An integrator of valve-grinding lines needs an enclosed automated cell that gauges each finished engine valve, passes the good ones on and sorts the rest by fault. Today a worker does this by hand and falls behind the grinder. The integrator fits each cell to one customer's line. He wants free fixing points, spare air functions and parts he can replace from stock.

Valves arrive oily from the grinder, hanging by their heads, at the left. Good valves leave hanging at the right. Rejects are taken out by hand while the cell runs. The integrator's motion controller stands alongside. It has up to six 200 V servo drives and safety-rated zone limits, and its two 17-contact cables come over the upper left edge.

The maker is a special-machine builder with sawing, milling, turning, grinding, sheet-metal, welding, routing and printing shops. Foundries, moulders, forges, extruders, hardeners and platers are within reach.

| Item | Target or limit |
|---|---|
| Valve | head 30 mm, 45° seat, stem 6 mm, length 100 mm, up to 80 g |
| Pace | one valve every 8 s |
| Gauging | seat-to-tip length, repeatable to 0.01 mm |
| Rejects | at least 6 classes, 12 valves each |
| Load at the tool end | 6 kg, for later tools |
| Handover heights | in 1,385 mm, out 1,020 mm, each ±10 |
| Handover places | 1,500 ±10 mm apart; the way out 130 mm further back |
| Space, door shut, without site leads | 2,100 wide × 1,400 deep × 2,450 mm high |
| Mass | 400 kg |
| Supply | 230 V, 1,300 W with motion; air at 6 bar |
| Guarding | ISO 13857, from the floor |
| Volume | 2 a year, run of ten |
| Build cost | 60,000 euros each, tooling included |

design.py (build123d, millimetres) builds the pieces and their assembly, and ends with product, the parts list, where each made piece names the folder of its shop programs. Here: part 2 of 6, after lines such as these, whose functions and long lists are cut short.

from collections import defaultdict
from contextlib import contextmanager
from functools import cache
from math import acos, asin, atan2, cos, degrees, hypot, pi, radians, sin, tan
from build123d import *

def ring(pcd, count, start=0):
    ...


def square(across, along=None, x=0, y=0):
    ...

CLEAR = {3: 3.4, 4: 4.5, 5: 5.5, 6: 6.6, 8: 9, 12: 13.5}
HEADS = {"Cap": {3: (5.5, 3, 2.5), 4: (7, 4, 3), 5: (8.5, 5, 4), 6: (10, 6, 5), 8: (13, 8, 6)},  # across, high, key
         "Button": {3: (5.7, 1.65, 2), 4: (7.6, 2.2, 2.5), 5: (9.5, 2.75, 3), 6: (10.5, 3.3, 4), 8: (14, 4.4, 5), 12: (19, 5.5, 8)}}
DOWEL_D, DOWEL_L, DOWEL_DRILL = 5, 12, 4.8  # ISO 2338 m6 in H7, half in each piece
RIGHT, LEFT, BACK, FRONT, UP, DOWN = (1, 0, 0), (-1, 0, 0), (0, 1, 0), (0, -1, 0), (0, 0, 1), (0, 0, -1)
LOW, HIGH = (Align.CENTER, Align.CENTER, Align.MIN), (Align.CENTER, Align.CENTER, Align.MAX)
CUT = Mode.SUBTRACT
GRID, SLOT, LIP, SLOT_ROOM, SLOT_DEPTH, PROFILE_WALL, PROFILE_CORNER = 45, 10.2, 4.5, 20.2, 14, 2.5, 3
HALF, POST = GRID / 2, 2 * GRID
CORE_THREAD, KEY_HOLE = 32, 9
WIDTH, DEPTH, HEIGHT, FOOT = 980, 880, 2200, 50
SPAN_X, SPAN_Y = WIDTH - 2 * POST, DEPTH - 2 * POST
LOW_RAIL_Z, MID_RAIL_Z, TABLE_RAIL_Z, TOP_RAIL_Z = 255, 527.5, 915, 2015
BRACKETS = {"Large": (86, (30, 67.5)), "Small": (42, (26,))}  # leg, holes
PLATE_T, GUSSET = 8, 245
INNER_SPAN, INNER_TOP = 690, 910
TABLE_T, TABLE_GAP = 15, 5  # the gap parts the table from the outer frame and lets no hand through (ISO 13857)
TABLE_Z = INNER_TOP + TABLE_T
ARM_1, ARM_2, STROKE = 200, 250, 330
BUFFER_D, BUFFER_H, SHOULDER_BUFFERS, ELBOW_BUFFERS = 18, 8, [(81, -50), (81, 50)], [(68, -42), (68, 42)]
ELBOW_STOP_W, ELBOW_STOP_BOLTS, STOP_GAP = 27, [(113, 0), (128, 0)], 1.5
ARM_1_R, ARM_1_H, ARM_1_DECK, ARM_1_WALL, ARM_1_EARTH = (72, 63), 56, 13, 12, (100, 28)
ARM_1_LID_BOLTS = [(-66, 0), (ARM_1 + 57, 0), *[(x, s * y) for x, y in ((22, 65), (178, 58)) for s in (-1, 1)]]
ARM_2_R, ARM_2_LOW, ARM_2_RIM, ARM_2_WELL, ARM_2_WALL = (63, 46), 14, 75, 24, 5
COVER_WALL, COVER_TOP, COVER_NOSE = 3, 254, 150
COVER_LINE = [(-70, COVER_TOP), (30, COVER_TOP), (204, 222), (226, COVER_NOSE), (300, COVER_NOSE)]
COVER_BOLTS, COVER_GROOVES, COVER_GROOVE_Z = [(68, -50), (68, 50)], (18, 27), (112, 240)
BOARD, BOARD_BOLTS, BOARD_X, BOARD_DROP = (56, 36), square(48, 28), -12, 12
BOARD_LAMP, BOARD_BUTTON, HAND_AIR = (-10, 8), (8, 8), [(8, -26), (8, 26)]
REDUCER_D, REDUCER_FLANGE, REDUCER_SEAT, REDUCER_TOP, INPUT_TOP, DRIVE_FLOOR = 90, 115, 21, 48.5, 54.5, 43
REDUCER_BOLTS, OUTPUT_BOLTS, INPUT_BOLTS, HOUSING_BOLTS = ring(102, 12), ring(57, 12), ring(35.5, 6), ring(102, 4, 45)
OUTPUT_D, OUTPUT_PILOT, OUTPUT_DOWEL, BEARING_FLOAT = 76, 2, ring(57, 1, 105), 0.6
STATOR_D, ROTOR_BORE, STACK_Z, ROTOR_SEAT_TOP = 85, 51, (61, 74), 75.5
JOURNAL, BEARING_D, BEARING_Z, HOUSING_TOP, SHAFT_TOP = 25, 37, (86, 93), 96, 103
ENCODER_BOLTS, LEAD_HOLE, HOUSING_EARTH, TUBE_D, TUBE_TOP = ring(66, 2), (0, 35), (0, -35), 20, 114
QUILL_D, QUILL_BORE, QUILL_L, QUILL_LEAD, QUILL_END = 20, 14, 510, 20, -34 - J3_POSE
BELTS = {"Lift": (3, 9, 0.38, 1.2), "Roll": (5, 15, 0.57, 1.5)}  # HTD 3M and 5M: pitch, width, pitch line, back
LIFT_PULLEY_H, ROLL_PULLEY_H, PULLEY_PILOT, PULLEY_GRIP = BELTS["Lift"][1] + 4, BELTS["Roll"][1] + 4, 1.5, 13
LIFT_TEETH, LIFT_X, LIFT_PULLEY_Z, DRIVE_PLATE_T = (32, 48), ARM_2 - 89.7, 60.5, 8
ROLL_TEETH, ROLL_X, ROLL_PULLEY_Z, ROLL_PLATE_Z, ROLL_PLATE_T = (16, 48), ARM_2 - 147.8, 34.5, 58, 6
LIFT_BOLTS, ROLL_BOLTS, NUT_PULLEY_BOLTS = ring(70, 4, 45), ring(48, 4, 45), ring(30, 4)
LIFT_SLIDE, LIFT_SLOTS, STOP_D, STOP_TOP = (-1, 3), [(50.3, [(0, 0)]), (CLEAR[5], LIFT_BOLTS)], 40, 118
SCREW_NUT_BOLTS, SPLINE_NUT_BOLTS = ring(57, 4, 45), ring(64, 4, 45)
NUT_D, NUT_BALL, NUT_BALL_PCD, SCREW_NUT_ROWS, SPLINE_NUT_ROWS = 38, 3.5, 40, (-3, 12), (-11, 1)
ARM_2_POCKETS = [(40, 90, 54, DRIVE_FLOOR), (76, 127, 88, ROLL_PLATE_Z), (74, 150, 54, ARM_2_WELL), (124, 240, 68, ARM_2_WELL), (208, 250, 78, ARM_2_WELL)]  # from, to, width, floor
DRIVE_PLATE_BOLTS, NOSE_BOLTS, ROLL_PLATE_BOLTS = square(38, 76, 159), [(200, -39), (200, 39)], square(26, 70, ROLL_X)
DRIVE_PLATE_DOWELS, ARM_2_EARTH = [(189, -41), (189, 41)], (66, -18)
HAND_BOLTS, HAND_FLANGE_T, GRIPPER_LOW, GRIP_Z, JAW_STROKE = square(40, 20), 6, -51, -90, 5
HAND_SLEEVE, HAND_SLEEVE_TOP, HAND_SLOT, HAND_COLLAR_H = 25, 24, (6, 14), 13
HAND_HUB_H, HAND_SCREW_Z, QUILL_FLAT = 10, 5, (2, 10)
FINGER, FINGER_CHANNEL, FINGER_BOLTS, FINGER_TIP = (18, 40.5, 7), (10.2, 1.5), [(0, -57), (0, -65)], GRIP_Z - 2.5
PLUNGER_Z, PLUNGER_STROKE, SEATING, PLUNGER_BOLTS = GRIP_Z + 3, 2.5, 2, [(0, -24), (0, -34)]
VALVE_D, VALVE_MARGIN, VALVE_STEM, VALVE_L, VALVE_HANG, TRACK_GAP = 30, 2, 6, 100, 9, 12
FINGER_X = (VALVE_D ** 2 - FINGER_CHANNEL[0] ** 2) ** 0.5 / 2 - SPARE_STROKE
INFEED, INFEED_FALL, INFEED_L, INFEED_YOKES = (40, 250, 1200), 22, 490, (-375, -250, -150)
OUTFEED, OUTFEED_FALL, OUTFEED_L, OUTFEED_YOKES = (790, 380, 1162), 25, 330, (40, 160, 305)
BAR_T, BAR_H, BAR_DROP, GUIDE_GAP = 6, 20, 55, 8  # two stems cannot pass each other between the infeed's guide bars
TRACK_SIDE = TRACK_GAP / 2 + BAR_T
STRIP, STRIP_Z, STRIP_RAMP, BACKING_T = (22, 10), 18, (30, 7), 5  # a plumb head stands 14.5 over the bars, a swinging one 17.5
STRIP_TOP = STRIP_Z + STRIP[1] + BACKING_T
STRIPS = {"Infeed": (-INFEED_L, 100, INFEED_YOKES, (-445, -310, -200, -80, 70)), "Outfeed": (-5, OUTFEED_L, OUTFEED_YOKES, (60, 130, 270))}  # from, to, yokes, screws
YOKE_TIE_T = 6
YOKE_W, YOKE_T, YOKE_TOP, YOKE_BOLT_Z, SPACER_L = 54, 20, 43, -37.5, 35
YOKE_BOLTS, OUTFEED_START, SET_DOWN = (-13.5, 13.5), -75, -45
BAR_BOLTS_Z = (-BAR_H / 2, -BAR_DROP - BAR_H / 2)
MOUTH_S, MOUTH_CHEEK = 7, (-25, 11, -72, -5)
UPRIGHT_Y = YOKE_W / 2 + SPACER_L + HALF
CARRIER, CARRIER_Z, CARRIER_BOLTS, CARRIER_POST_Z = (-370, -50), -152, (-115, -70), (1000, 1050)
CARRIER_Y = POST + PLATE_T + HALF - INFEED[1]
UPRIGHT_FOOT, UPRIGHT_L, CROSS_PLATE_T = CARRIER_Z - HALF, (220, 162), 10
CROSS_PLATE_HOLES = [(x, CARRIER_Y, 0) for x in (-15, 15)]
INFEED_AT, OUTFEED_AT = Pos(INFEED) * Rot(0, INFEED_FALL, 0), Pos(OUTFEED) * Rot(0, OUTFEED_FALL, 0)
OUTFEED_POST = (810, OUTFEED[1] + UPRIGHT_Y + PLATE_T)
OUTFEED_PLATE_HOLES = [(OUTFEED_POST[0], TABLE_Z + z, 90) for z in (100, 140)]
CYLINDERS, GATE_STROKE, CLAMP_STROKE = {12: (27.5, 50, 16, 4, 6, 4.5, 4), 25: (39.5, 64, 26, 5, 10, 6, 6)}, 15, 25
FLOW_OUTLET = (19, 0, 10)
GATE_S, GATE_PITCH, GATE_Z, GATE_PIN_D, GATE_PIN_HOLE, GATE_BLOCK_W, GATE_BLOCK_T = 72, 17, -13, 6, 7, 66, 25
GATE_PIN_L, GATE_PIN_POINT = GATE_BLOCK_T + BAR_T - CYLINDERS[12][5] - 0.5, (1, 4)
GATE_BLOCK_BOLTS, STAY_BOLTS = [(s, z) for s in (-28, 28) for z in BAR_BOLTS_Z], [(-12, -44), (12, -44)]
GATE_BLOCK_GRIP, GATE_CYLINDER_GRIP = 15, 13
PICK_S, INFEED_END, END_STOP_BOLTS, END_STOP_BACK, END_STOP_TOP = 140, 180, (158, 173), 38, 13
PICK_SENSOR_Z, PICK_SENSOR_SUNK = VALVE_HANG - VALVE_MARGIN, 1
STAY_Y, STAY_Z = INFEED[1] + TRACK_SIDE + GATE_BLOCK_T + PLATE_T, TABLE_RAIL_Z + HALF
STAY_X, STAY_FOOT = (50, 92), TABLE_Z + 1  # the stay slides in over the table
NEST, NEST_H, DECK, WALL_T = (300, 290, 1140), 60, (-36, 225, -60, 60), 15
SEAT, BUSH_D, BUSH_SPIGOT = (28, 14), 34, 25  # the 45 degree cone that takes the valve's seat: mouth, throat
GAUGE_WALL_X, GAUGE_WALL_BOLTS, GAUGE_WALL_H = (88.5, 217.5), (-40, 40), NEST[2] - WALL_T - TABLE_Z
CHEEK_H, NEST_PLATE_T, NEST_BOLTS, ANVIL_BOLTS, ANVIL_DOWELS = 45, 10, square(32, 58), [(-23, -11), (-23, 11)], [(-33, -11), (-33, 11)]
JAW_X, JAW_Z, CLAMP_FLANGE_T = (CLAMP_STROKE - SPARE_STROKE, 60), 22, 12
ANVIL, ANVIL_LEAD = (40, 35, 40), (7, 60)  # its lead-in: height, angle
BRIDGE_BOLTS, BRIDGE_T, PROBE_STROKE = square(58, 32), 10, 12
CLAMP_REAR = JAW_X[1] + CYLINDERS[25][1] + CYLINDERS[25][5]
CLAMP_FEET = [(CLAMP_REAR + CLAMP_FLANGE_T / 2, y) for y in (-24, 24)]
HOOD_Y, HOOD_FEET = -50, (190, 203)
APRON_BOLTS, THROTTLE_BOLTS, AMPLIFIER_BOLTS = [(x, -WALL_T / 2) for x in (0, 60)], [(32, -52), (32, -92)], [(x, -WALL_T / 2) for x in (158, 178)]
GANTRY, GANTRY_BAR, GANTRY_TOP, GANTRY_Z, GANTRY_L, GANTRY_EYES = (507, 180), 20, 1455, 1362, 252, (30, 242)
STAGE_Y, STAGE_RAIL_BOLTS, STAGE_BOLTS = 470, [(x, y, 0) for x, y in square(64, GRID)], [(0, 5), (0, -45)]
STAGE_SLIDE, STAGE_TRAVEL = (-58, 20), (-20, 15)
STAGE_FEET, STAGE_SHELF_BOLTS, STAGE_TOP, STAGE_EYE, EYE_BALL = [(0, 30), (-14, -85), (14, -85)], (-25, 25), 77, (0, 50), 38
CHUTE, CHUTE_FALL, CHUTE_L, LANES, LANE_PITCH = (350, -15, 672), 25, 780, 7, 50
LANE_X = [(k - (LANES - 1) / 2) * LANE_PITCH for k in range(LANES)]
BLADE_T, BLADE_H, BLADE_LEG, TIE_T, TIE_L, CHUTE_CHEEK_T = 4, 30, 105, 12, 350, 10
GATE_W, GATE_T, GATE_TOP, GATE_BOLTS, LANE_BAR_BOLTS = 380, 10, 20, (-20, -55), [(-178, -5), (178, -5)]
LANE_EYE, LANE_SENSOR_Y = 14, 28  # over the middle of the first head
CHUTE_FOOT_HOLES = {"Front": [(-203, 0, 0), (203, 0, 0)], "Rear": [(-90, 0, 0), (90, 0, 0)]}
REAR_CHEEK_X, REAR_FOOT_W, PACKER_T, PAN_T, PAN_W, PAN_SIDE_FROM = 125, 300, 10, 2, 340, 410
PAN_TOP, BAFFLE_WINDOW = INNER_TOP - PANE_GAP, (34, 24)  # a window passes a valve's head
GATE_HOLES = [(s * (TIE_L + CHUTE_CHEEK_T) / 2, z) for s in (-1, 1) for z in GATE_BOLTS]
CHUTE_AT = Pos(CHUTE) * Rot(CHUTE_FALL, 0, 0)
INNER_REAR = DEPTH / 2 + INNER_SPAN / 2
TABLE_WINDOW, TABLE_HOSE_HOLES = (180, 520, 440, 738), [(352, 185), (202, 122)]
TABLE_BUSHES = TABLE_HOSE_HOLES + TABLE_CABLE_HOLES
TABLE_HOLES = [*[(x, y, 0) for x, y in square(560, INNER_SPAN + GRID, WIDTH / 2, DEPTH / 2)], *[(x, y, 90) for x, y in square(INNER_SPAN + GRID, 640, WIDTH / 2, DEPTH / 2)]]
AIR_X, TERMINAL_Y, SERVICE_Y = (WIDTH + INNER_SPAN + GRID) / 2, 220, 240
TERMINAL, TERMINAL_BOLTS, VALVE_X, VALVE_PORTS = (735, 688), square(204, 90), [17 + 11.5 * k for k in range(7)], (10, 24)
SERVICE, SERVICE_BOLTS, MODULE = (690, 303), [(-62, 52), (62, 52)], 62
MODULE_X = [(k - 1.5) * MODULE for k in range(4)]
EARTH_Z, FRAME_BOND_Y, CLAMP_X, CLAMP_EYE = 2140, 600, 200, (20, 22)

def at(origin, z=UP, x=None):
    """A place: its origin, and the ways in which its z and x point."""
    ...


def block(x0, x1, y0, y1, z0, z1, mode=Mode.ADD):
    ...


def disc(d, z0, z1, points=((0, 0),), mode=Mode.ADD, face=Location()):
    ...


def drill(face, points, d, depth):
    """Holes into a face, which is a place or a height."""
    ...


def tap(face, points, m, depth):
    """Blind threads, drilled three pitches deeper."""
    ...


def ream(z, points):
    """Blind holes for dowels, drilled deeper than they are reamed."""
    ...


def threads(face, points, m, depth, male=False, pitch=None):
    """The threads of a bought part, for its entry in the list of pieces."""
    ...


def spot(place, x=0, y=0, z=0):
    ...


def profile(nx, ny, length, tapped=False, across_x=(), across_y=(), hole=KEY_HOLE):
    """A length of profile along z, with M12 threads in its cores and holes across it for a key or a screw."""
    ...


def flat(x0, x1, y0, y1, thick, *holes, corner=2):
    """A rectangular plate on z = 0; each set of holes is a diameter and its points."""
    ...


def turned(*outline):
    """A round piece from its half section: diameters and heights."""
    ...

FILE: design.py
def make_motor_housing():
    pilot, seat, roof = REDUCER_D + 0.04, STATOR_D + 0.04, BEARING_Z[1] + BEARING_FLOAT
    with BuildPart() as housing:
        add(turned((pilot + 1, DRIVE_FLOOR), (112, DRIVE_FLOOR), (112, DRIVE_FLOOR + 10), (94, DRIVE_FLOOR + 10), (94, HOUSING_TOP - 1), (92, HOUSING_TOP), (34, HOUSING_TOP),
                   (34, roof), (BEARING_D + 0.02, roof), (BEARING_D + 0.02, BEARING_Z[0] + 0.5), (BEARING_D + 1, BEARING_Z[0]), (82, BEARING_Z[0]), (82, STACK_Z[1]),
                   (seat, STACK_Z[1]), (seat, REDUCER_TOP + 1.5), (seat + 1, REDUCER_TOP + 1), (pilot, REDUCER_TOP + 1), (pilot, DRIVE_FLOOR + 0.5)))
        drill(DRIVE_FLOOR + 10, HOUSING_BOLTS, CLEAR[4], 10)
        drill(HOUSING_TOP, ENCODER_BOLTS, 3, 10)
        drill(HOUSING_TOP, [LEAD_HOLE], 7, 10)
        drill(HOUSING_TOP, [HOUSING_EARTH], 4, 10)
    return housing.part


def sleeve(outside, inside, z0, z1):
    with BuildPart() as piece:
        disc(outside, z0, z1)
        disc(inside, z0, z1, mode=CUT)
    return piece.part


def make_stator():
    with BuildPart() as stator:
        add(sleeve(STATOR_D, 63, *STACK_Z))
        add(sleeve(80.6, 64.5, STACK_Z[0] - 5.5, STACK_Z[1] + 5.5))  # potted end windings
    return stator.part


def make_encoder_head():
    with BuildPart() as head:
        disc(56, HOUSING_TOP, HOUSING_TOP + 14)
        with BuildSketch(Plane.XY.offset(HOUSING_TOP)):
            SlotOverall(76, 10)
        extrude(amount=3)
        drill(HOUSING_TOP + 3, ENCODER_BOLTS, CLEAR[3], 3)
        disc(42, HOUSING_TOP, HOUSING_TOP + 7.4, mode=CUT)
        drill(HOUSING_TOP + 14, [(0, 0)], TUBE_D + 2, 14)
    return head.part


def make_cable_tube():
    return sleeve(TUBE_D, TUBE_D - 2, -ARM_1_DECK, TUBE_TOP)


# ---------------------------------------------------------------- Arms

def link(length, radii, inset=0):
    """The plan of an arm: two circles and their tangents."""
    r0, r1 = radii[0] - inset, radii[1] - inset
    lean = asin((r0 - r1) / length)
    (x0, y0), (x1, y1) = (r0 * sin(lean), r0 * cos(lean)), (length + r1 * sin(lean), r1 * cos(lean))
    with BuildSketch() as plan:
        with BuildLine():
            ThreePointArc((x0, y0), (-r0, 0), (x0, -y0))
            Line((x0, -y0), (x1, -y1))
            ThreePointArc((x1, -y1), (length + r1, 0), (x1, y1))
            Line((x1, y1), (x0, y0))
        make_face()
    return plan.sketch


def make_arm_1():
    with BuildPart() as arm:
        extrude(link(ARM_1, ARM_1_R), amount=ARM_1_H, dir=DOWN)
        fillet(arm.edges().group_by(Axis.Z)[-1], 3)
        extrude(Pos(0, 0, -ARM_1_DECK) * link(ARM_1, ARM_1_R, ARM_1_WALL), amount=ARM_1_H, dir=DOWN, mode=CUT)
        for x in (0, ARM_1):
            drill(Pos(x, 0), OUTPUT_BOLTS, CLEAR[4], ARM_1_DECK)
            drill(Pos(x, 0), OUTPUT_DOWEL, DOWEL_D, ARM_1_DECK)
            drill(0, [(x, 0)], OUTPUT_D + 0.03, OUTPUT_PILOT)
            drill(0, [(x, 0)], 38, OUTPUT_PILOT + 2)
            drill(0, [(x, 0)], TUBE_D + 0.05, ARM_1_DECK)
        tap(at((0, 0, -ARM_1_H), DOWN), ARM_1_LID_BOLTS, 4, 10)
        drill(0, SHOULDER_BUFFERS, 8, ARM_1_DECK)
        drill(0, ELBOW_STOP_BOLTS, CLEAR[6], ARM_1_DECK)
        tap(at((*ARM_1_EARTH, -ARM_1_DECK), DOWN), [(0, 0)], 4, 8)
    return arm.part


def make_arm_1_lid():
    with BuildPart() as lid:
        extrude(link(ARM_1, ARM_1_R, 1), amount=2, dir=UP)
        drill(2, ARM_1_LID_BOLTS, CLEAR[4], 2)
    return lid.part


def make_arm_2():
    with BuildPart() as arm:
        extrude(Pos(0, 0, ARM_2_LOW) * link(ARM_2, ARM_2_R), amount=ARM_2_RIM - ARM_2_LOW, dir=UP)
        for x0, x1, wide, floor in ARM_2_POCKETS:
            with BuildSketch(Plane.XY.offset(floor)):
                with Locations(((x0 + x1) / 2, 0)):
                    RectangleRounded(x1 - x0, wide, 7)
            extrude(amount=ARM_2_RIM - floor, mode=CUT)
        disc(2 * (ARM_2_R[0] - ARM_2_WALL), DRIVE_FLOOR, ARM_2_RIM, mode=CUT)
        disc(2 * (ARM_2_R[1] - ARM_2_WALL), ARM_2_WELL, ARM_2_RIM, [(ARM_2, 0)], CUT)
        disc(REDUCER_FLANGE + 2, ARM_2_LOW, REDUCER_SEAT, mode=CUT)
        disc(REDUCER_D + 0.04, REDUCER_SEAT, DRIVE_FLOOR, mode=CUT)
        drill(ARM_2_WELL, [(ARM_2, 0)], 56.04, 10)
        tap(at((0, 0, REDUCER_SEAT), DOWN), REDUCER_BOLTS, 4, 9)
        tap(DRIVE_FLOOR, HOUSING_BOLTS, 4, 8)
        tap(DRIVE_FLOOR, [ARM_2_EARTH], 4, 8)
        tap(at((0, 0, ARM_2_LOW), DOWN), ELBOW_BUFFERS, 8, 14)
        ream(ARM_2_RIM, DRIVE_PLATE_DOWELS)
        drill(Pos(ARM_2, 0, ARM_2_WELL), SPLINE_NUT_BOLTS, 4, 10)
        tap(ROLL_PLATE_Z, ROLL_PLATE_BOLTS, 4, 11)
        tap(ARM_2_RIM, DRIVE_PLATE_BOLTS + NOSE_BOLTS + COVER_BOLTS, 4, 10)
    return arm.part


def cover_body(inset):
    with BuildPart() as body:
        with BuildSketch(Plane.XZ) as side:
            Polygon((-70, ARM_2_RIM - inset), (300, ARM_2_RIM - inset), *[(x - inset * (100 < x < 300), z - inset) for x, z in COVER_LINE[::-1]], align=None)
            fillet([v for v in side.vertices() if 0 < v.X < 290], 14)
        extrude(amount=70, both=True)
        extrude(link(ARM_2, ARM_2_R, inset), amount=300, dir=UP, mode=Mode.INTERSECT)
        crown = [e for e in body.edges() if e.bounding_box().min.Z > ARM_2_RIM + 20 and e.bounding_box().size.X > 0.1]
        fillet(crown, 9 - inset)
    return body.part


def make_arm_2_cover():
    with BuildPart() as room:
        add(cover_body(COVER_WALL))
        for bolts, z in ((COVER_BOLTS, ARM_2_RIM - 5), (NOSE_BOLTS, ARM_2_RIM + DRIVE_PLATE_T)):
            disc(12, z, 300, bolts, CUT)
            for x, y in bolts:
                block(x - 4, x + 4, y, 1.4 * y, z, 300, CUT)
        disc(STOP_D + 2 + 2 * COVER_WALL, STOP_TOP - 2, 300, [(ARM_2, 0)], CUT)  # the well that the collar sinks into
    with BuildPart() as cover:
        add(cover_body(0))
        add(room.part, mode=CUT)
        for bolts, z in ((COVER_BOLTS, ARM_2_RIM), (NOSE_BOLTS, ARM_2_RIM + DRIVE_PLATE_T)):
            disc(8, z + 4, 300, bolts, CUT)
            disc(CLEAR[4], z, z + 4, bolts, CUT)
        disc(STOP_D + 2, STOP_TOP - 2, COVER_NOSE + 15, [(ARM_2, 0)], CUT)  # it lifts off over the collar
        for x in COVER_GROOVES:
            y = ARM_2_R[0] - x * (ARM_2_R[0] - ARM_2_R[1]) / ARM_2
            for s in (-1, 1):
                block(x - 2, x + 2, s * (y - 0.8), s * (y + 2), *COVER_GROOVE_Z, CUT)
        drill(Pos(BOARD_X, 0, COVER_TOP), BOARD_BOLTS, CLEAR[3], COVER_WALL)
        for d, points in ((9, [BOARD_LAMP]), (13, [BOARD_BUTTON]), (15, HAND_AIR)):
            drill(Pos(BOARD_X, 0, COVER_TOP), points, d, COVER_WALL)
    return cover.part


def make_user_plate():
    return flat(-30, 30, -35, 35, 3, (CLEAR[3], BOARD_BOLTS), (7.2, [BOARD_LAMP, BOARD_BUTTON]), (10.3, HAND_AIR), corner=6)


def make_arm_board():
    return flat(-BOARD[0] / 2, BOARD[0] / 2, -BOARD[1] / 2, BOARD[1] / 2, 1.6, (3.2, BOARD_BOLTS), corner=0)


# ---------------------------------------------------------------- Quill drives

def make_drive_plate():
    with BuildPart() as plate:
        extrude(link(ARM_2, ARM_2_R, COVER_WALL + 0.5), amount=DRIVE_PLATE_T, dir=UP)
        block(-70, 127, -70, 70, 0, DRIVE_PLATE_T, CUT)
        drill(DRIVE_PLATE_T, DRIVE_PLATE_BOLTS + NOSE_BOLTS, CLEAR[4], DRIVE_PLATE_T)
        drill(DRIVE_PLATE_T, DRIVE_PLATE_DOWELS, DOWEL_D, DRIVE_PLATE_T)
        drill(DRIVE_PLATE_T, [(ARM_2, 0)], 48.04, DRIVE_PLATE_T)
        drill(Pos(ARM_2, 0, DRIVE_PLATE_T), SCREW_NUT_BOLTS, 4, DRIVE_PLATE_T)
        with BuildSketch():
            for wide, points in LIFT_SLOTS:  # the motor slides in to take the belt, and out to tension it
                with Locations(*[(LIFT_X + sum(LIFT_SLIDE) / 2 + x, y) for x, y in points]):
                    SlotCenterToCenter(LIFT_SLIDE[1] - LIFT_SLIDE[0], wide)
        extrude(amount=DRIVE_PLATE_T, mode=CUT)
    return plate.part


def make_nut_bar():
    """It slides with the lift motor, so that the belt is tensioned from above."""
    return flat(-30, 30, 20.5, 32.5, 6, (5, LIFT_BOLTS[:2]))


def make_roll_motor_plate():
    with BuildPart() as plate:
        add(flat(ROLL_X - 22, ROLL_X + 22, -42, 42, ROLL_PLATE_T, (30.3, [(ROLL_X, 0)])))
        drill(Pos(ROLL_X, 0, ROLL_PLATE_T), ROLL_BOLTS, 3, ROLL_PLATE_T)
        with BuildSketch():
            with Locations(*ROLL_PLATE_BOLTS):
                SlotCenterToCenter(3, CLEAR[4])  # to tension the belt
        extrude(amount=ROLL_PLATE_T, mode=CUT)
    return plate.part


def make_servo_case(side, length, pilot, shaft, bolts, m):
    with BuildPart() as case:
        block(-side / 2, side / 2, -side / 2, side / 2, 8, length - 22)
        chamfer(case.edges().filter_by(Axis.Z), 0.3 * side)
        with BuildSketch():
            RectangleRounded(side, side, 3)
        extrude(amount=8)
        disc(side - 6, length - 22, length)  # encoder
        disc(pilot, -2.5, 0)
        drill(8, bolts, CLEAR[m], 8)
        disc(shaft + 0.1, -3, length - 30, mode=CUT)
    return case.part


def make_servo_shaft(d, out, inside, key):
    with BuildPart() as shaft:
        disc(d, -out, inside)
        chamfer(shaft.edges().sort_by(Axis.Z)[0], 0.4)
        block(d / 2 - 0.5, d, -d, d, -out, -4, CUT)
        block(-d / 2 - 0.4 * key, 0, -key / 2, key / 2, 2 - out, 18 - out)  # its DIN 6885 key, drawn as one with it
    return shaft.part


def tip_radius(drive, teeth):
    return teeth * BELTS[drive][0] / (2 * pi) - BELTS[drive][2]


def make_pulley(drive, teeth, bore, hub_z=None, key=0):
    """On a motor it has a keyway and a hub with a set screw, on a nut a pilot and four screw holes."""
    r, pitch, high = tip_radius(drive, teeth), BELTS[drive][0], BELTS[drive][1] + 4
    with BuildPart() as pulley:
        with BuildSketch():
            Circle(r)
            with PolarLocations(r - 0.1 * pitch, teeth):
                Circle(0.32 * pitch, mode=CUT)
        extrude(amount=high)
        disc(2 * r + 2.6, 0, 1.5)
        disc(2 * r + 2.6, high - 1.5, high)
        if hub_z:
            disc(bore + 10, hub_z - 3.5, hub_z + 3.5)
            disc(4, 0, bore + 5, mode=CUT, face=at((0, 0, hub_z), RIGHT))
            block(-bore / 2 - 0.4 * key - 0.2, 0, -key / 2, key / 2, -high, 2 * high, CUT)
        else:
            disc(NUT_D + 0.03, 0, PULLEY_PILOT, mode=CUT)
            drill(high, NUT_PULLEY_BOLTS, CLEAR[3], high)
            disc(6, PULLEY_GRIP, 2 * high, NUT_PULLEY_BOLTS, CUT)
        Hole(bore / 2)
    return pulley.part


def make_belt(drive, teeth, centres):
    (pitch, wide, _, back), radii = BELTS[drive], [tip_radius(drive, n) for n in teeth]
    lean = asin((radii[0] - radii[1]) / centres)
    free = [(radii[0] * sin(lean) + s * cos(lean), radii[0] * cos(lean) - s * sin(lean)) for s in range(3 * pitch, int(centres) - 3 * pitch, pitch)]
    with BuildPart() as belt:
        with BuildSketch(Plane.XY.offset(2)):
            add(link(centres, radii, -back))
            add(link(centres, radii), mode=CUT)
            with Locations(*[(x, s * y) for x, y in free for s in (-1, 1)]):
                Circle(0.3 * pitch - 0.02)  # teeth on the free runs only
        extrude(amount=wide, dir=UP)
    return belt.part


def raceways(rows, play):
    with Locations(*[(0, 0, z) for z in rows]):
        Torus(NUT_BALL_PCD / 2, NUT_BALL / 2 + play, mode=CUT)


def make_ball_row():
    with BuildPart() as row:
        add(sleeve(NUT_BALL_PCD + 1, NUT_BALL_PCD - 1, -2.5, 2.5))  # cage
        with PolarLocations(NUT_BALL_PCD / 2, 18):
            Sphere(NUT_BALL / 2, rotation=(0, 90, 0))
    return row.part


def make_nut_ring(outside, flange, below, above, bolts, rows):
    with BuildPart() as outer:
        disc(outside, -below, above)
        disc(flange, 0, 6)
        drill(6, bolts, CLEAR[4], 6)
        Hole(NUT_BALL_PCD - NUT_D / 2)
        raceways(rows, 0.01)
    return outer.part


def make_quill_nut(z0, z1, splined):
    with BuildPart() as nut:
        add(sleeve(NUT_D, QUILL_D + 0.06, z0, z1))
        raceways(SPLINE_NUT_ROWS if splined else SCREW_NUT_ROWS, 0.04)
        if splined:
            disc(2.94, z0, z1, ring(QUILL_D, 2))  # the rows of balls
        drill(z1 if splined else at((0, 0, z0), DOWN), NUT_PULLEY_BOLTS, 3, 8)
    return nut.part


def make_quill():
    with BuildPart() as quill:
        disc(QUILL_D, 0, QUILL_L)  # the helical ball track is left off
        chamfer(quill.edges().filter_by(GeomType.CIRCLE), 0.5)
        disc(QUILL_BORE, 0, QUILL_L, mode=CUT)
        disc(3, 0, QUILL_L, ring(QUILL_D, 2), CUT)
        block(-8, 8, QUILL_D / 2 - 1, QUILL_D, *QUILL_FLAT, CUT)  # flat for the hand's set screw
    return quill.part


def make_stop_cap():
    """It stands over the screw nut and takes the buffer of the quill's upper collar, 2 beyond the stroke."""
    low = ARM_2_RIM + DRIVE_PLATE_T + 6
    with BuildPart() as cap:
        add(turned((49, low), (68, low), (68, low + 26), (STOP_D, low + 26), (STOP_D, STOP_TOP - 1), (STOP_D - 2, STOP_TOP), (QUILL_D + 2, STOP_TOP), (QUILL_D + 2, low + 20),
                   (48.2, low + 20), (48.2, low + 0.4)))
        drill(low + 26, SCREW_NUT_BOLTS, CLEAR[4], 26)
    return cap.part


def make_clamp_collar(outside, bore, high):
    screw = at(((outside + bore) / 4, 0, high / 2), BACK)
    with BuildPart() as collar:
        add(sleeve(outside, bore, 0, high))
        block(0, outside, -0.75, 0.75, 0, high, CUT)
        disc(4, -2, 2, face=screw)  # its clamp screw, drawn as one with it
        disc(7.5, 9, 20, mode=CUT, face=screw)
    return collar.part


# ---------------------------------------------------------------- Hand

def make_hand_flange():
    """A collar squeezes its slotted sleeve on the quill and backs the buffer that ends the stroke upward; the set screw only clocks it."""
    top, bore, (wide, deep) = HAND_SLEEVE_TOP, QUILL_D + 0.02, HAND_SLOT
    with BuildPart() as flange:
        add(turned((QUILL_BORE, -HAND_FLANGE_T), (54, -HAND_FLANGE_T), (54, 0), (34, 0), (34, HAND_HUB_H - 0.5), (33, HAND_HUB_H), (HAND_SLEEVE, HAND_HUB_H),
                   (HAND_SLEEVE, top - 0.5), (HAND_SLEEVE - 1, top), (QUILL_D + 1, top), (bore, top - 0.5), (bore, 0), (QUILL_BORE, 0)))
        with Locations((0, 0, top)), PolarLocations(QUILL_D / 2, 4):
            Box(10, wide, deep, align=HIGH, mode=CUT)
        drill(0, HAND_BOLTS, CLEAR[4], HAND_FLANGE_T)
        drill(at((0, 17, HAND_SCREW_Z), BACK), [(0, 0)], 5, 9)
    return flange.part


def make_gripper_body():
    with BuildPart() as body:
        block(-26, 26, -15, 15, GRIPPER_LOW, -HAND_FLANGE_T)
        chamfer(body.edges().filter_by(Axis.Z), 1.5)
        block(-27, 27, -5.05, 5.05, GRIPPER_LOW, GRIPPER_LOW + 4, CUT)
        block(-27, 27, -9.05, 9.05, GRIPPER_LOW + 3.95, GRIPPER_LOW + 10.05, CUT)
        drill(-HAND_FLANGE_T, HAND_BOLTS, 4, 8)
        drill(at((0, -15, 0), FRONT), PLUNGER_BOLTS, 4, 9)
        drill(-HAND_FLANGE_T, [(-3, 0), (3, 0)], 4.1, 10)  # push-in air ports
    return body.part


def finger_face(out=0):
    return at((FINGER_X + out, 0, 0), RIGHT)


def make_gripper_jaw():
    x = FINGER_X + FINGER_CHANNEL[1]
    with BuildPart() as jaw:
        block(1, 21, -9, 9, GRIPPER_LOW + 4, GRIPPER_LOW + 10)
        block(x - 9, x, -4.98, 4.98, -70, GRIPPER_LOW + 4)
        drill(finger_face(FINGER_CHANNEL[1]), FINGER_BOLTS, 3, 9)
    return jaw.part


def make_finger():
    wide, long, thick = FINGER
    with BuildPart() as finger:
        block(-wide / 2, wide / 2, FINGER_TIP, FINGER_TIP + long, 0, thick)
        block(-FINGER_CHANNEL[0] / 2, FINGER_CHANNEL[0] / 2, FINGER_TIP, 0, 0, FINGER_CHANNEL[1], CUT)  # its edges centre the valve's head
        drill(thick, FINGER_BOLTS, CLEAR[3], thick)
    return finger.part


def make_plunger_bracket():
    """It reaches from the gripper's side in between the fingers; x runs across the gripper and y up."""
    low = PLUNGER_Z + 3
    with BuildPart() as bracket:
        add(shaped([(-23, low), (6, low), (6, low + 12), (-15, low + 12), (-15, -18), (-23, -18)], 10))
        fillet(bracket.edges().filter_by(lambda e: e.is_interior), 4.5)
        drill(at((-23, 0, 5), LEFT), [(z, 0) for _, z in PLUNGER_BOLTS], CLEAR[4], 8)
        drill(at((0, low, 5), FRONT), [(0, 0)], 6, 12)
    return bracket.part


def make_plunger_body():
    with BuildPart() as body:
        disc(6, -20, 0)
        chamfer(body.edges().filter_by(GeomType.CIRCLE), 0.6)
        drill(0, [(0, 0)], 2.8, 0.9)
        drill(-0.9, [(0, 0)], 3.66, 14)  # room for the spring
        with BuildSketch(Plane.XY.offset(-20)):
            RegularPolygon(1, 6, major_radius=False)
        extrude(amount=2, mode=CUT)
    return body.part


def make_plunger_pin():
    with BuildPart() as pin:
        disc(2.7, -0.9, PLUNGER_STROKE)
        fillet(pin.edges().sort_by(Axis.Z)[-1], 1.1)
        disc(3.54, -2.1, -0.9)
    return pin.part


# ---------------------------------------------------------------- Tracks

def shaped(outline, thick, *holes, corner=0):
    """A plate of any outline on z = 0; each set of holes is a diameter and its points."""
    with BuildPart() as plate:
        with BuildSketch() as sketch:
            Polygon(*outline, align=None)
            if corner:
                fillet(sketch.vertices(), corner)
        extrude(amount=thick, dir=UP)
        for d, points in holes:
            drill(thick, points, d, thick)
    return plate.part


def on_slope(fall, along, above):
    return along * cos(radians(fall)) + above * sin(radians(fall)), above * cos(radians(fall)) - along * sin(radians(fall))


def track_bar(start, end, thick, tapped, *holes):
    return flat(start, end, -BAR_H, 0, thick, (4, [(s, -BAR_H / 2) for s in tapped]), *holes)


def infeed_bar(thick, *holes):
    return track_bar(-INFEED_L, INFEED_END, thick, {*INFEED_YOKES, MOUTH_S, *[GATE_S + s for s, _ in GATE_BLOCK_BOLTS]}, *holes)


def make_infeed_carrying_bar():
    return infeed_bar(BAR_T, (GATE_PIN_HOLE, [(GATE_S + s * GATE_PITCH / 2, GATE_Z) for s in (-1, 1)]), (CLEAR[4], [(s, -BAR_H / 2) for s in END_STOP_BOLTS]))


def make_infeed_guide_bar():
    return infeed_bar(TRACK_SIDE - GUIDE_GAP / 2)


def make_outfeed_bar():
    return track_bar(OUTFEED_START, OUTFEED_L, BAR_T, OUTFEED_YOKES)


def make_strip(name):
    (start, end, _, bolts), (long, rise), top = STRIPS[name], STRIP_RAMP, STRIP_Z + STRIP[1]
    with BuildPart() as bar:
        with BuildSketch(Plane.XZ):
            Polygon((start, STRIP_Z + rise), (start + long, STRIP_Z), (end, STRIP_Z), (end, top), (start, top), align=None)
        extrude(amount=STRIP[0] / 2, both=True)
        drill(top, [(s, 0) for s in bolts], 4, STRIP[1])
    return bar.part


def make_strip_backing(name):
    start, end, yokes, bolts = STRIPS[name]
    return flat(start, end, -STRIP[0] / 2, STRIP[0] / 2, BACKING_T, (5, [(s, 0) for s in yokes]), (CLEAR[4], [(s, 0) for s in bolts]))


def make_yoke_tie():
    return flat(INFEED_YOKES[0] - YOKE_T / 2, INFEED_YOKES[1] + YOKE_T / 2, -10, 10, YOKE_TIE_T, (CLEAR[5], [(s, 0) for s in INFEED_YOKES[:2]]))


def make_track_yoke():
    inside, low, roof = TRACK_SIDE, -BAR_DROP - BAR_H - 3, STRIP_TOP
    half = [(YOKE_W / 2, YOKE_TOP), (YOKE_W / 2, low), (inside, low), (inside, 0), (18, 0), (18, roof)]
    with BuildPart() as yoke:
        with BuildSketch() as outline:
            Polygon(*half, *[(-x, y) for x, y in half[::-1]], align=None)
            fillet([v for v in outline.vertices() if abs(v.X) > inside + 1 and v.Y > -1], 4.5)
        extrude(amount=YOKE_T / 2, both=True)
        for s in (-1, 1):
            side = at((s * YOKE_W / 2, 0, 0), (s, 0, 0))
            drill(side, [(z, 0) for z in BAR_BOLTS_Z], CLEAR[4], YOKE_W / 2 - inside)
            drill(side, [(YOKE_BOLT_Z + z, 0) for z in YOKE_BOLTS], 6, YOKE_W / 2 - inside)
        drill(at((0, YOKE_TOP, 0), BACK), [(0, 0)], CLEAR[5], YOKE_TOP - roof)
    return yoke.part


def make_track_spacer():
    return flat(-15, 15, -21, 21, SPACER_L, (CLEAR[6], [(0, z) for z in YOKE_BOLTS]), corner=0)


def mouth_bolts():
    return [on_slope(INFEED_FALL, MOUTH_S, z) for z in BAR_BOLTS_Z]


def make_mouth_cheek():
    """It shuts the track's side between the skirt and the gates."""
    return flat(*MOUTH_CHEEK, WALL_T, (CLEAR[4], mouth_bolts()), corner=0)


def carrier_holes():
    return [(HALF, z, 90) for z in CARRIER_POST_Z], [(*spot(INFEED_AT, s, 0, CARRIER_Z)[::2], -INFEED_FALL) for s in CARRIER_BOLTS]


def make_carrier_plate():
    tip = [spot(INFEED_AT, -145, 0, CARRIER_Z + z)[::2] for z in (18, -18)]
    return shaped([(42, 980), (42, 1072), (0, 1072), *map(tuple, tip), (0, 980)], PLATE_T, (CLEAR[8], sum(carrier_holes(), [])), corner=3)


def make_track_carrier():
    return profile(1, 1, CARRIER[1] - CARRIER[0])


def make_cross_plate():
    return flat(-30, 30, CARRIER_Y - HALF, UPRIGHT_Y + HALF, CROSS_PLATE_T, (CLEAR[8], CROSS_PLATE_HOLES), (CLEAR[12], [(0, -UPRIGHT_Y), (0, UPRIGHT_Y)]))


def upright(length, bolts=()):
    with BuildPart() as bar:
        add(profile(1, 1, length, across_y=[(0, YOKE_BOLT_Z - UPRIGHT_FOOT + z) for z in bolts], hole=CLEAR[6]))
        drill(at((0, 0, 0), DOWN), [(0, 0)], 12, CORE_THREAD)
    return bar.part


def make_front_upright():
    return upright(UPRIGHT_L[0], YOKE_BOLTS)


def make_rear_upright():
    return upright(UPRIGHT_L[1], YOKE_BOLTS)


def make_outfeed_upright():
    return upright(160)


def make_outfeed_plate():
    x, bolts = OUTFEED_POST[0], moved([on_slope(OUTFEED_FALL, OUTFEED_YOKES[0], YOKE_BOLT_Z + z) for z in YOKE_BOLTS], OUTFEED[::2])
    return flat(x - HALF, x + HALF, TABLE_Z + 80, TABLE_Z + 212, PLATE_T, (CLEAR[8], OUTFEED_PLATE_HOLES), (CLEAR[6], bolts))


# ---------------------------------------------------------------- Escapement

def make_cylinder_body(bore):
    side, length, pitch, m, rod = CYLINDERS[bore][:5]
    with BuildPart() as body:
        for z, across, high in ((0, side, 12), (12, side - 0.6, length - 24), (length - 12, side, 12)):  # cap, barrel, cap
            with BuildSketch(Plane.XY.offset(z)):
                RectangleRounded(across, across, 0.1 * side)
            extrude(amount=high)
        for s in (-1, 1):
            block(s * (side / 2 - 5), s * side / 2, -2.5, 2.5, 12, length - 12, CUT)  # grooves for the switches
        disc(m, 0, 2 * m, square(pitch), CUT)
        drill(length, square(pitch), m, 2 * m)
        drill(at((0, -side / 2, 0), FRONT), [(0, 6), (0, length - 6)], 5, 4.5)
        disc(rod + 0.2, 12, length, mode=CUT)
    return body.part


def cylinder_threads(bore):
    side, length, pitch, m = CYLINDERS[bore][:4]
    ends = threads(at((0, 0, 0), DOWN), square(pitch), m, 2 * m) + threads(length, square(pitch), m, 2 * m)
    return ends + threads(at((0, -side / 2, 0), FRONT), [(0, 6), (0, length - 6)], 5, 4.5)


def make_cylinder_rod(bore):
    _, length, _, _, d, shoulder, m = CYLINDERS[bore]
    with BuildPart() as rod:
        disc(d, 12.5, length + shoulder)
        disc(m, length + shoulder, length + shoulder + 12)
        for s in (-1, 1):
            block(s * (d / 2 - 0.5), s * d, -d, d, length + 1, length + shoulder, CUT)
    return rod.part


def make_cylinder_switch():
    with BuildPart() as switch:
        block(-5, 0, -2.5, 2.5, -11, 11)
    return switch.part


def make_flow_control():
    outlet = at(FLOW_OUTLET, RIGHT)
    with BuildPart() as fitting:
        add(turned((0, -3.5), (5, -3.5), (5, 0), (10, 0), (10, 16), (7, 16), (7, 19), (3, 19), (3, 21), (6, 21), (6, 24), (0, 24)))
        disc(8.6, -FLOW_OUTLET[0], 0, face=outlet)
        drill(outlet, [(0, 0)], 4.1, 11)
        drill(outlet, [(0, 0)], 2, FLOW_OUTLET[0])
        disc(2.4, -3.5, 12, mode=CUT)
    return fitting.part


def make_gate_block():
    """Its face z = 0 lies on the bars; x runs along the track and y up."""
    axis = (GATE_PITCH / 2, GATE_Z)
    bolts = square(CYLINDERS[12][2], None, *axis)
    with BuildPart() as holder:
        add(flat(-GATE_BLOCK_W / 2, GATE_BLOCK_W / 2, -BAR_DROP - BAR_H, 0, GATE_BLOCK_T, (CLEAR[4], GATE_BLOCK_BOLTS + bolts), (GATE_PIN_HOLE, [axis])))
        drill(GATE_BLOCK_T, GATE_BLOCK_BOLTS, 7.5, GATE_BLOCK_T - GATE_BLOCK_GRIP)
        disc(7.5, 0, GATE_BLOCK_T - GATE_CYLINDER_GRIP, bolts, CUT)
        tap(GATE_BLOCK_T, STAY_BOLTS, 6, 14)
    return holder.part


def make_gate_pin():
    tip, point = GATE_PIN_POINT
    with BuildPart() as pin:
        add(turned((0, 0), (GATE_PIN_D, 0), (GATE_PIN_D, GATE_PIN_L - point), (tip, GATE_PIN_L), (0, GATE_PIN_L)))
        tap(at((0, 0, 0), DOWN), [(0, 0)], 4, 13)
    return pin.part

def make_end_stop():
    """About the pick point: the head rests on the upper face, where the sensor sees it; the lower one catches the stem's swing."""
    head, stem = VALVE_D / 2, VALVE_STEM / 2
    bolts = [on_slope(INFEED_FALL, s - PICK_S, -BAR_H / 2) for s in END_STOP_BOLTS]
    with BuildPart() as stop:
        with BuildSketch() as outline:
            Polygon((head, END_STOP_TOP), (head, -4), (stem, -16), (stem, -57), (END_STOP_BACK, -57), (END_STOP_BACK, END_STOP_TOP), align=None)
            fillet([v for v in outline.vertices() if abs(v.Y + 4) < 0.1], 5)
        extrude(amount=TRACK_GAP)
        drill(TRACK_GAP, bolts, CLEAR[4], TRACK_GAP)
        drill(at((END_STOP_BACK, PICK_SENSOR_Z, TRACK_GAP / 2), RIGHT), [(0, 0)], 8, END_STOP_BACK)  # M8 x 1
    return stop.part


def make_track_stay():
    """It holds the infeed's lower end to the side rail."""
    on_track = lambda s, z: tuple(spot(INFEED_AT, GATE_S + s, 0, z)[::2])
    x0, x1 = STAY_X
    outline = [(x0, STAY_FOOT), (x1, STAY_FOOT), (x1, 1060), on_track(22, -55), on_track(22, -31), on_track(-22, -31), (x0, 1090)]
    return shaped(outline, PLATE_T, (CLEAR[6], [on_track(*p) for p in STAY_BOLTS]), (8, [(GRID + BRACKETS["Small"][1][0], STAY_Z)]), corner=3)


# ---------------------------------------------------------------- Table and gauge

def table_bolts():
    return {6: [(NEST[0] + x, NEST[1] + y) for x in GAUGE_WALL_X for y in GAUGE_WALL_BOLTS], 8: [GANTRY], 12: [OUTFEED_POST]}


def make_table_plate():
    x0, x1, y0, y1 = TABLE_WINDOW
    edge, notch, front, rear = GRID + TABLE_GAP, STAY_X[1] + TABLE_GAP, STAY_Y - PLATE_T - TABLE_GAP, STAY_Y + TABLE_GAP
    with BuildPart() as table:
        with BuildSketch() as sketch:
            with Locations((WIDTH / 2, DEPTH / 2)):
                Rectangle(INNER_SPAN + 2 * GRID, INNER_SPAN + 2 * GRID)
                Rectangle(WIDTH - 2 * edge, SPAN_Y - 2 * TABLE_GAP)  # out to the side rails, between the posts
            Polygon((edge, front), (notch, front), (notch, rear), (edge, rear + notch - edge), align=None, mode=CUT)  # round the track stay and its bracket
            fillet(sketch.vertices(), 5)
            with Locations(((x0 + x1) / 2, (y0 + y1) / 2)):
                RectangleRounded(x1 - x0, y1 - y0, 8, mode=CUT)  # the chute comes up here
        extrude(amount=TABLE_T)
        drill(TABLE_T, TABLE_HOLES, CLEAR[8], TABLE_T)
        drill(TABLE_T, TABLE_BUSHES, 35, TABLE_T)
        for m, points in table_bolts().items():
            drill(TABLE_T, points, CLEAR[m], TABLE_T)
    return table.part


def make_gauge_wall():
    with BuildPart() as wall:
        block(-WALL_T / 2, WALL_T / 2, *DECK[2:], 0, GAUGE_WALL_H)
        for face in (GAUGE_WALL_H, at((0, 0, 0), DOWN)):
            tap(face, [(0, y) for y in GAUGE_WALL_BOLTS], 6, 13)
    return wall.part


def make_gauge_deck():
    with BuildPart() as deck:
        block(*DECK, -WALL_T, 0)
        drill(0, [(0, 0)], 20, WALL_T)
        drill(0, [(x, y) for x in GAUGE_WALL_X for y in GAUGE_WALL_BOLTS] + CLAMP_FEET, CLEAR[6], WALL_T)
        drill(0, [(x, HOOD_Y) for x in HOOD_FEET], CLEAR[5], WALL_T)
        drill(0, NEST_BOLTS + BRIDGE_BOLTS, 5, WALL_T)
        tap(at((0, DECK[2], 0), FRONT), APRON_BOLTS + AMPLIFIER_BOLTS, 5, 12)
    return deck.part


def make_gauge_apron():
    return flat(-25, 81, -GAUGE_WALL_H - 10, 0, 10, (CLEAR[5], APRON_BOLTS), (4, THROTTLE_BOLTS))


def make_nest_cheek():
    return flat(-25, 25, 18, 40, CHEEK_H, (10.5, [p for p in NEST_BOLTS if p[1] > 0]), corner=0)


def make_nest_pillar():
    return sleeve(10, 6, 0, CHEEK_H)  # steel carries the nest above the deck and the probe below it


def make_nest_plate():
    return flat(-ANVIL[0], 25, -40, 40, NEST_PLATE_T, (CLEAR[5], NEST_BOLTS), (CLEAR[4], ANVIL_BOLTS), (DOWEL_D, ANVIL_DOWELS), (BUSH_SPIGOT, [(0, 0)]))


def make_nest_bush(stock=0):
    """Its ground cone is the datum from which the valve's length is read."""
    top, low, (mouth, throat), spigot = NEST_H - CHEEK_H - NEST_PLATE_T, -NEST_PLATE_T, SEAT, BUSH_SPIGOT - 0.04
    return turned((mouth - 2 * stock, top), (throat, top + stock - (mouth - throat) / 2), (throat, low + 0.5), (spigot - 1, low + 0.5), (spigot, low + 1.5), (spigot, 0), (BUSH_D, 0),
                  (BUSH_D, top - 0.5), (BUSH_D - 1, top))


def make_anvil():
    with BuildPart() as anvil:  # it hangs under the nest plate
        (back, wide, high), (rise, angle), face = ANVIL, ANVIL_LEAD, -VALVE_STEM / 2
        with BuildSketch(Plane.XZ):
            Polygon((-back, 0), (face, 0), (face, high - rise), (face - rise / tan(radians(angle)), high), (-back, high), align=None)
        extrude(amount=wide / 2, both=True)
        tap(high, ANVIL_BOLTS, 4, 11)
        ream(high, ANVIL_DOWELS)
    return anvil.part


def make_clamp_jaw():
    with BuildPart() as jaw:
        block(*JAW_X, -17.3, 17.3, 0.6, 34)
        disc(VALVE_STEM + 1, 0, 34, [(JAW_X[0] - 0.5, 0)], CUT)
        drill(at((JAW_X[1], 0, JAW_Z), RIGHT), [(0, 0)], 7, 14)  # for a brass insert
    return jaw.part


def make_clamp_flange():
    with BuildPart() as flange:
        block(CLAMP_REAR, CLAMP_REAR + CLAMP_FLANGE_T, -32.5, 32.5, 0, 70)
        drill(at((CLAMP_REAR + CLAMP_FLANGE_T, 0, JAW_Z), RIGHT), square(CYLINDERS[25][2]), CLEAR[5], CLAMP_FLANGE_T)
        tap(at((0, 0, 0), DOWN), CLAMP_FEET, 6, 13)
    return flange.part


def make_gauge_hood():
    with BuildPart() as hood:
        add(shaped([(180, 0), (210, 0), (210, 86), (100, 86), (100, 60), (180, 60)], WALL_T, corner=5.5))
        tap(at((0, 0, WALL_T / 2), FRONT), [(x, 0) for x in HOOD_FEET], 5, 13)
    return hood.part


def make_probe_bridge():
    return flat(-36, 36, -23, 23, BRIDGE_T, (CLEAR[5], BRIDGE_BOLTS), (12.2, [(0, 0)]))


def make_probe_body():
    """About its tip, drawn in; two nuts set it so that a master valve reads mid-stroke."""
    with BuildPart() as probe:
        add(turned((0, -110), (20, -110), (20, -42), (12, -42), (12, -6), (5.06, -6), (5.06, -60), (0, -60)))
        drill(at((0, -10, -100), FRONT), [(0, 0)], 4.1, 9)  # push-in air port
    return probe.part


def make_case(x0, x1, y0, y1, high, bolts, m, corner=3):
    """The case of a small bought unit, with sunk holes whose floors are 6 thick."""
    with BuildPart() as case:
        add(flat(x0, x1, y0, y1, high, (CLEAR[m], bolts), corner=corner))
        drill(high, bolts, HEADS["Cap"][m][0] + 1, high - 6)
    return case.part


def make_gantry_post():
    with BuildPart() as post:
        block(-GANTRY_BAR / 2, GANTRY_BAR / 2, -GANTRY_BAR / 2, GANTRY_BAR / 2, 0, GANTRY_TOP - TABLE_Z)
        tap(at((0, 0, 0), DOWN), [(0, 0)], 8, 18)
        drill(at((GANTRY_BAR / 2, 0, GANTRY_Z - TABLE_Z), RIGHT), [(0, 0)], CLEAR[6], GANTRY_BAR)
    return post.part


def make_gantry_bar():
    with BuildPart() as bar:
        block(-GANTRY_L, 0, -GANTRY_BAR / 2, GANTRY_BAR / 2, -GANTRY_BAR / 2, GANTRY_BAR / 2)
        tap(at((0, 0, 0), RIGHT), [(0, 0)], 6, 13)
        drill(GANTRY_BAR / 2, [(-x, 0) for x in GANTRY_EYES], CLEAR[4], GANTRY_BAR)
    return bar.part


def make_optical_sensor():
    with BuildPart() as sensor:
        add(turned((0, 0), (12, 0), (12, 6), (18, 10), (18, 32), (14, 32), (12.4, 34), (0, 34)))
        disc(4, 0, 12, mode=CUT)
        with Locations((0, 0, EYE_BALL)):
            Sphere(7, mode=CUT)
    return sensor.part


def make_sensor_head():
    with BuildPart() as head:
        Sphere(6.98)
        disc(9, 0, 13)
    return head.part


def make_stage_plate():
    return flat(-45, 45, -125, 42, PLATE_T, (CLEAR[8], STAGE_RAIL_BOLTS), (5, STAGE_FEET))


def dovetail(play, mode):
    with BuildSketch(Plane.XZ.offset(-40)) as rail:
        Polygon((-8 - play, 18), (8 + play, 18), (12 + play, 26 + play), (-12 - play, 26 + play), align=None)
    extrude(rail.sketch, amount=165, dir=FRONT, mode=mode)


def make_height_stage():
    with BuildPart() as stage:
        block(-22, 22, -125, 40, 0, 18)
        block(-22, 22, -125, -113, 18, 60)
        block(-22, 22, STAGE_SLIDE[1] + STAGE_TRAVEL[1], 40, 18, 40)
        dovetail(0, Mode.ADD)
        screw = at((0, STAGE_SLIDE[0], 40), FRONT)
        disc(12, -25, 78, face=screw)  # screw and knob are drawn as one with the base
        disc(20, -STAGE_TRAVEL[0], 2 - STAGE_TRAVEL[0], face=screw)
        disc(46, 78, 92, face=screw)
        drill(26, STAGE_FEET, 9.5, 12.5)
        drill(13.5, STAGE_FEET, CLEAR[5], 13.5)
    return stage.part


def make_stage_slide():
    with BuildPart() as carriage:
        block(-22, 22, *STAGE_SLIDE, 18.05, 62)
        dovetail(0.08, CUT)
        drill(at((0, STAGE_SLIDE[0], 40), FRONT), [(0, 0)], 12.1, 50)
        drill(62, STAGE_BOLTS, 5, 12)
    return carriage.part


def make_stage_cheek():
    with BuildPart() as cheek:
        block(-40, 40, -58, STAGE_TOP, 0, 10)
        drill(10, STAGE_BOLTS, CLEAR[5], 10)
        tap(at((0, STAGE_TOP, 5), BACK), [(x, 0) for x in STAGE_SHELF_BOLTS], 4, 12)
    return cheek.part


def make_stage_shelf():
    return flat(-40, 40, -5, 76, 10, (CLEAR[4], [*[(x, 0) for x in STAGE_SHELF_BOLTS], STAGE_EYE]), corner=0)


# ---------------------------------------------------------------- Reject chute

def make_lane_blade():
    a, b = BLADE_H, CHUTE_L - BLADE_H
    return shaped([(0, 0), (0, -BLADE_LEG), (a, -BLADE_LEG), (a + 25, -BLADE_H), (b - 25, -BLADE_H), (b, -BLADE_LEG), (CHUTE_L, -BLADE_LEG), (CHUTE_L, 0)], BLADE_T, corner=2)


def make_chute_tie():
    with BuildPart() as tie:
        block(-TIE_L / 2, TIE_L / 2, 0, BLADE_H, -TIE_T, 0)
    return tie.part


def chute_side(along, above):
    return tuple((CHUTE_AT * Pos(0, along, above)).position)[1:]


def make_front_chute_cheek():
    z = MID_RAIL_Z + HALF + PLATE_T
    with BuildPart() as cheek:
        add(shaped([chute_side(0, (z - CHUTE[2]) / cos(radians(CHUTE_FALL))), (GRID + 25, z), chute_side(60, -60), chute_side(60, 0), chute_side(0, 0)], CHUTE_CHEEK_T))
        for above in GATE_BOLTS:
            tap(Pos(*chute_side(0, above), CHUTE_CHEEK_T / 2) * Rot(0, 0, CHUTE_FALL) * at((0, 0, 0), LEFT), [(0, 0)], 4, 12)
    return cheek.part


def make_rear_chute_cheek():
    """It reaches under the inner frame to the outer one, so that the chute doesn't tie the two together."""
    z, under_tie = TABLE_RAIL_Z - GRID - PACKER_T - PLATE_T, -BLADE_LEG - TIE_T
    return shaped([chute_side(CHUTE_L, under_tie), chute_side(CHUTE_L - BLADE_H, under_tie), (INNER_REAR - 45, z - 30), (DEPTH - 2, z - 30), (DEPTH - 2, z), (INNER_REAR - 15, z)], CHUTE_CHEEK_T)


def make_pan_floor():
    return flat(-PAN_W / 2 - PAN_T, PAN_W / 2 + PAN_T, BLADE_H, CHUTE_L - BLADE_H, PAN_T, corner=0)  # shuts the table's window from below


def make_pan_side():
    front, rear = chute_side(PAN_SIDE_FROM, -BLADE_LEG), chute_side(CHUTE_L - BLADE_H, -BLADE_LEG)
    return shaped([front, rear, (rear[0], PAN_TOP), (front[0], PAN_TOP)], PAN_T)


def make_pan_baffle():
    """A comb across the pan's mouth: the valves pass it, a hand does not (ISO 13857)."""
    foot, lintel, hanging = chute_side(PAN_SIDE_FROM, -BLADE_LEG)[1], (BLADE_LEG + GATE_TOP) / cos(radians(CHUTE_FALL)), (Align.CENTER, Align.MAX)
    with BuildPart() as baffle:
        with BuildSketch() as sketch:
            Rectangle(PAN_W + 2 * PAN_T, PAN_TOP - foot, align=(Align.CENTER, Align.MIN))
            with Locations(*[(x, lintel) for x in LANE_X]):
                Rectangle(*BAFFLE_WINDOW, align=hanging, mode=CUT)
                Rectangle(TRACK_GAP + 2 * BLADE_T, lintel, align=hanging, mode=CUT)
            fillet(sketch.vertices().filter_by_position(Axis.X, -PAN_W / 2, PAN_W / 2), 2)
        extrude(amount=PAN_T)
    return baffle.part


def make_front_chute_foot():
    return flat(-217, 217, -HALF, HALF, PLATE_T, (CLEAR[8], CHUTE_FOOT_HOLES["Front"]))


def make_rear_chute_foot(thick=PLATE_T):
    return flat(-REAR_FOOT_W / 2, REAR_FOOT_W / 2, -HALF, HALF, thick, (CLEAR[8], CHUTE_FOOT_HOLES["Rear"]))


def make_chute_gate():
    with BuildPart() as gate:
        add(flat(-GATE_W / 2, GATE_W / 2, -BLADE_LEG - TIE_T - 3, GATE_TOP, GATE_T, (CLEAR[4], GATE_HOLES)))
        with BuildSketch():
            with Locations((0, -42)):
                RectangleRounded(TIE_L - 10, 74, 3)
        extrude(amount=GATE_T, mode=CUT)
        tap(at((0, GATE_TOP, GATE_T / 2), BACK), [(x, 0) for x, _ in LANE_BAR_BOLTS], 4, 12)
    return gate.part


def make_lane_bar():
    return flat(-GATE_W / 2, GATE_W / 2, -GATE_T, 40, 6, (CLEAR[4], LANE_BAR_BOLTS), (4, [(x, LANE_SENSOR_Y) for x in LANE_X]), (10.5, [(x, LANE_EYE) for x in LANE_X]), corner=0)


def make_lane_sensor():
    with BuildPart() as sensor:
        add(make_case(-13, 13, -22, 26, 26, [(0, 0)], 4))
        disc(10, -5, 0, [(0, LANE_EYE - LANE_SENSOR_Y)])  # its lens looks down through the bar
    return sensor.part


# ---------------------------------------------------------------- Air supply

def air_bolts(up):
    return [(AIR_X, MID_RAIL_Z + up * (HALF + h)) for h in BRACKETS["Large"][1]]


def moved(points, by):
    return [(x + by[0], y + by[1]) for x, y in points]


def make_terminal_plate():
    return shaped([(620, 750), (620, 625), (800, 625), (835, 556), (880, 556), (880, 750)], PLATE_T, (8, air_bolts(1)), (5, moved(TERMINAL_BOLTS, TERMINAL)), corner=4)


def make_service_plate():
    return shaped([(470, 410), (470, 365), (600, 365), (600, 280), (880, 280), (880, 500), (835, 500), (835, 410)], PLATE_T, (8, air_bolts(-1)), (5, moved(SERVICE_BOLTS, SERVICE)), corner=4)


def make_valve_terminal():
    with BuildPart() as terminal:
        add(make_case(-110, 110, -58, 58, 34, TERMINAL_BOLTS, 5))
        for x in VALVE_X:
            block(x - 5, x + 5, -52, 52, 34, 54)
        for x in (-94, -42):
            block(x, x + 50, -54, 54, 34, 50)  # bus node and inputs
        disc(14, 50, 58, [(-69, 30), (-17, 30)])
        drill(54, [(x, y) for x in VALVE_X for y in (-30, 30)], 4, 2)  # manual overrides
        drill(at((0, -58, 0), FRONT), [(x, z) for x in VALVE_X for z in VALVE_PORTS], 4.1, 10)
    return terminal.part


def make_bus_plug():
    with BuildPart() as plug:
        block(-88, -52, -48, 12, 50, 74)
        fillet(plug.edges().filter_by(Axis.Z), 4)
    return plug.part


def make_blanking_plug():
    return turned((0, -10), (3, -10), (4, -9), (4, 0), (6, 0), (6, 8), (0, 8))  # for a 4 mm push-in port


def make_service_unit():
    upward, inlet = at((0, 0, 34), BACK), at((-2 * MODULE, 0, 34), LEFT)
    with BuildPart() as service:
        block(-2 * MODULE - 14, 2 * MODULE + 8, -28, 28, 0, 60)
        for x in MODULE_X:  # shut-off, filter regulator, soft-start dump valve, pressure switch
            block(x - 29, x + 29, -41, 41, 2, 66)
        for x, y in SERVICE_BOLTS:
            block(x - 8, x + 8, 20, y + 8, 0, 6)
        drill(6, SERVICE_BOLTS, CLEAR[5], 6)
        disc(46, -125, -41, [(MODULE_X[1], 0)], face=upward)
        disc(20, 0, 50, face=inlet)
        block(MODULE_X[1] - 16, MODULE_X[1] + 16, -16, 16, 66, 70)  # pressure gauge
        drill(70, [(MODULE_X[1], 0)], 26, 1)
    return service.part


def make_service_knob():
    with BuildPart() as knob:
        add(turned((0, 0), (52, 0), (52, 14), (46, 18), (46, 66), (40, 72), (0, 72)))
        disc(5, 30, 72, ring(48, 12), CUT)
    return knob.part


def make_air_coupling():
    return turned((0, 0), (16, 0), (16, 20), (22, 20), (22, 48), (14, 48), (14, 68), (0, 68))


def make_cable_clamp():
    with BuildPart() as clamp:
        block(-9, CLAMP_EYE[0] + 10, -12, 12, 0, 6)
        block(CLAMP_EYE[0] - 10, CLAMP_EYE[0] + 10, -12, 12, 6, CLAMP_EYE[1] + 12)
        drill(at((CLAMP_EYE[0] + 10, 0, CLAMP_EYE[1]), RIGHT), [(0, 0)], 14, 20)  # the insert that grips the cable is left off
        drill(6, [(0, 0)], CLEAR[6], 6)
    return clamp.part


def make_edge_strip():
    with BuildPart() as edge:  # under the cables that leave over the side plate
        block(-PLATE_T - 2, 2, -280, 280, -10, 2)
        block(-PLATE_T, 0, -280, 280, -10, 0, CUT)
    return edge.part


def make_earth_tag():
    with BuildPart() as tag:
        disc(22, 0, 2)
        block(-30, 0, -4, 4, 0, 2)
        block(-30, -16, -4, 4, 2, 7)
        drill(2, [(0, 0)], 8.4, 2)
    return tag.part
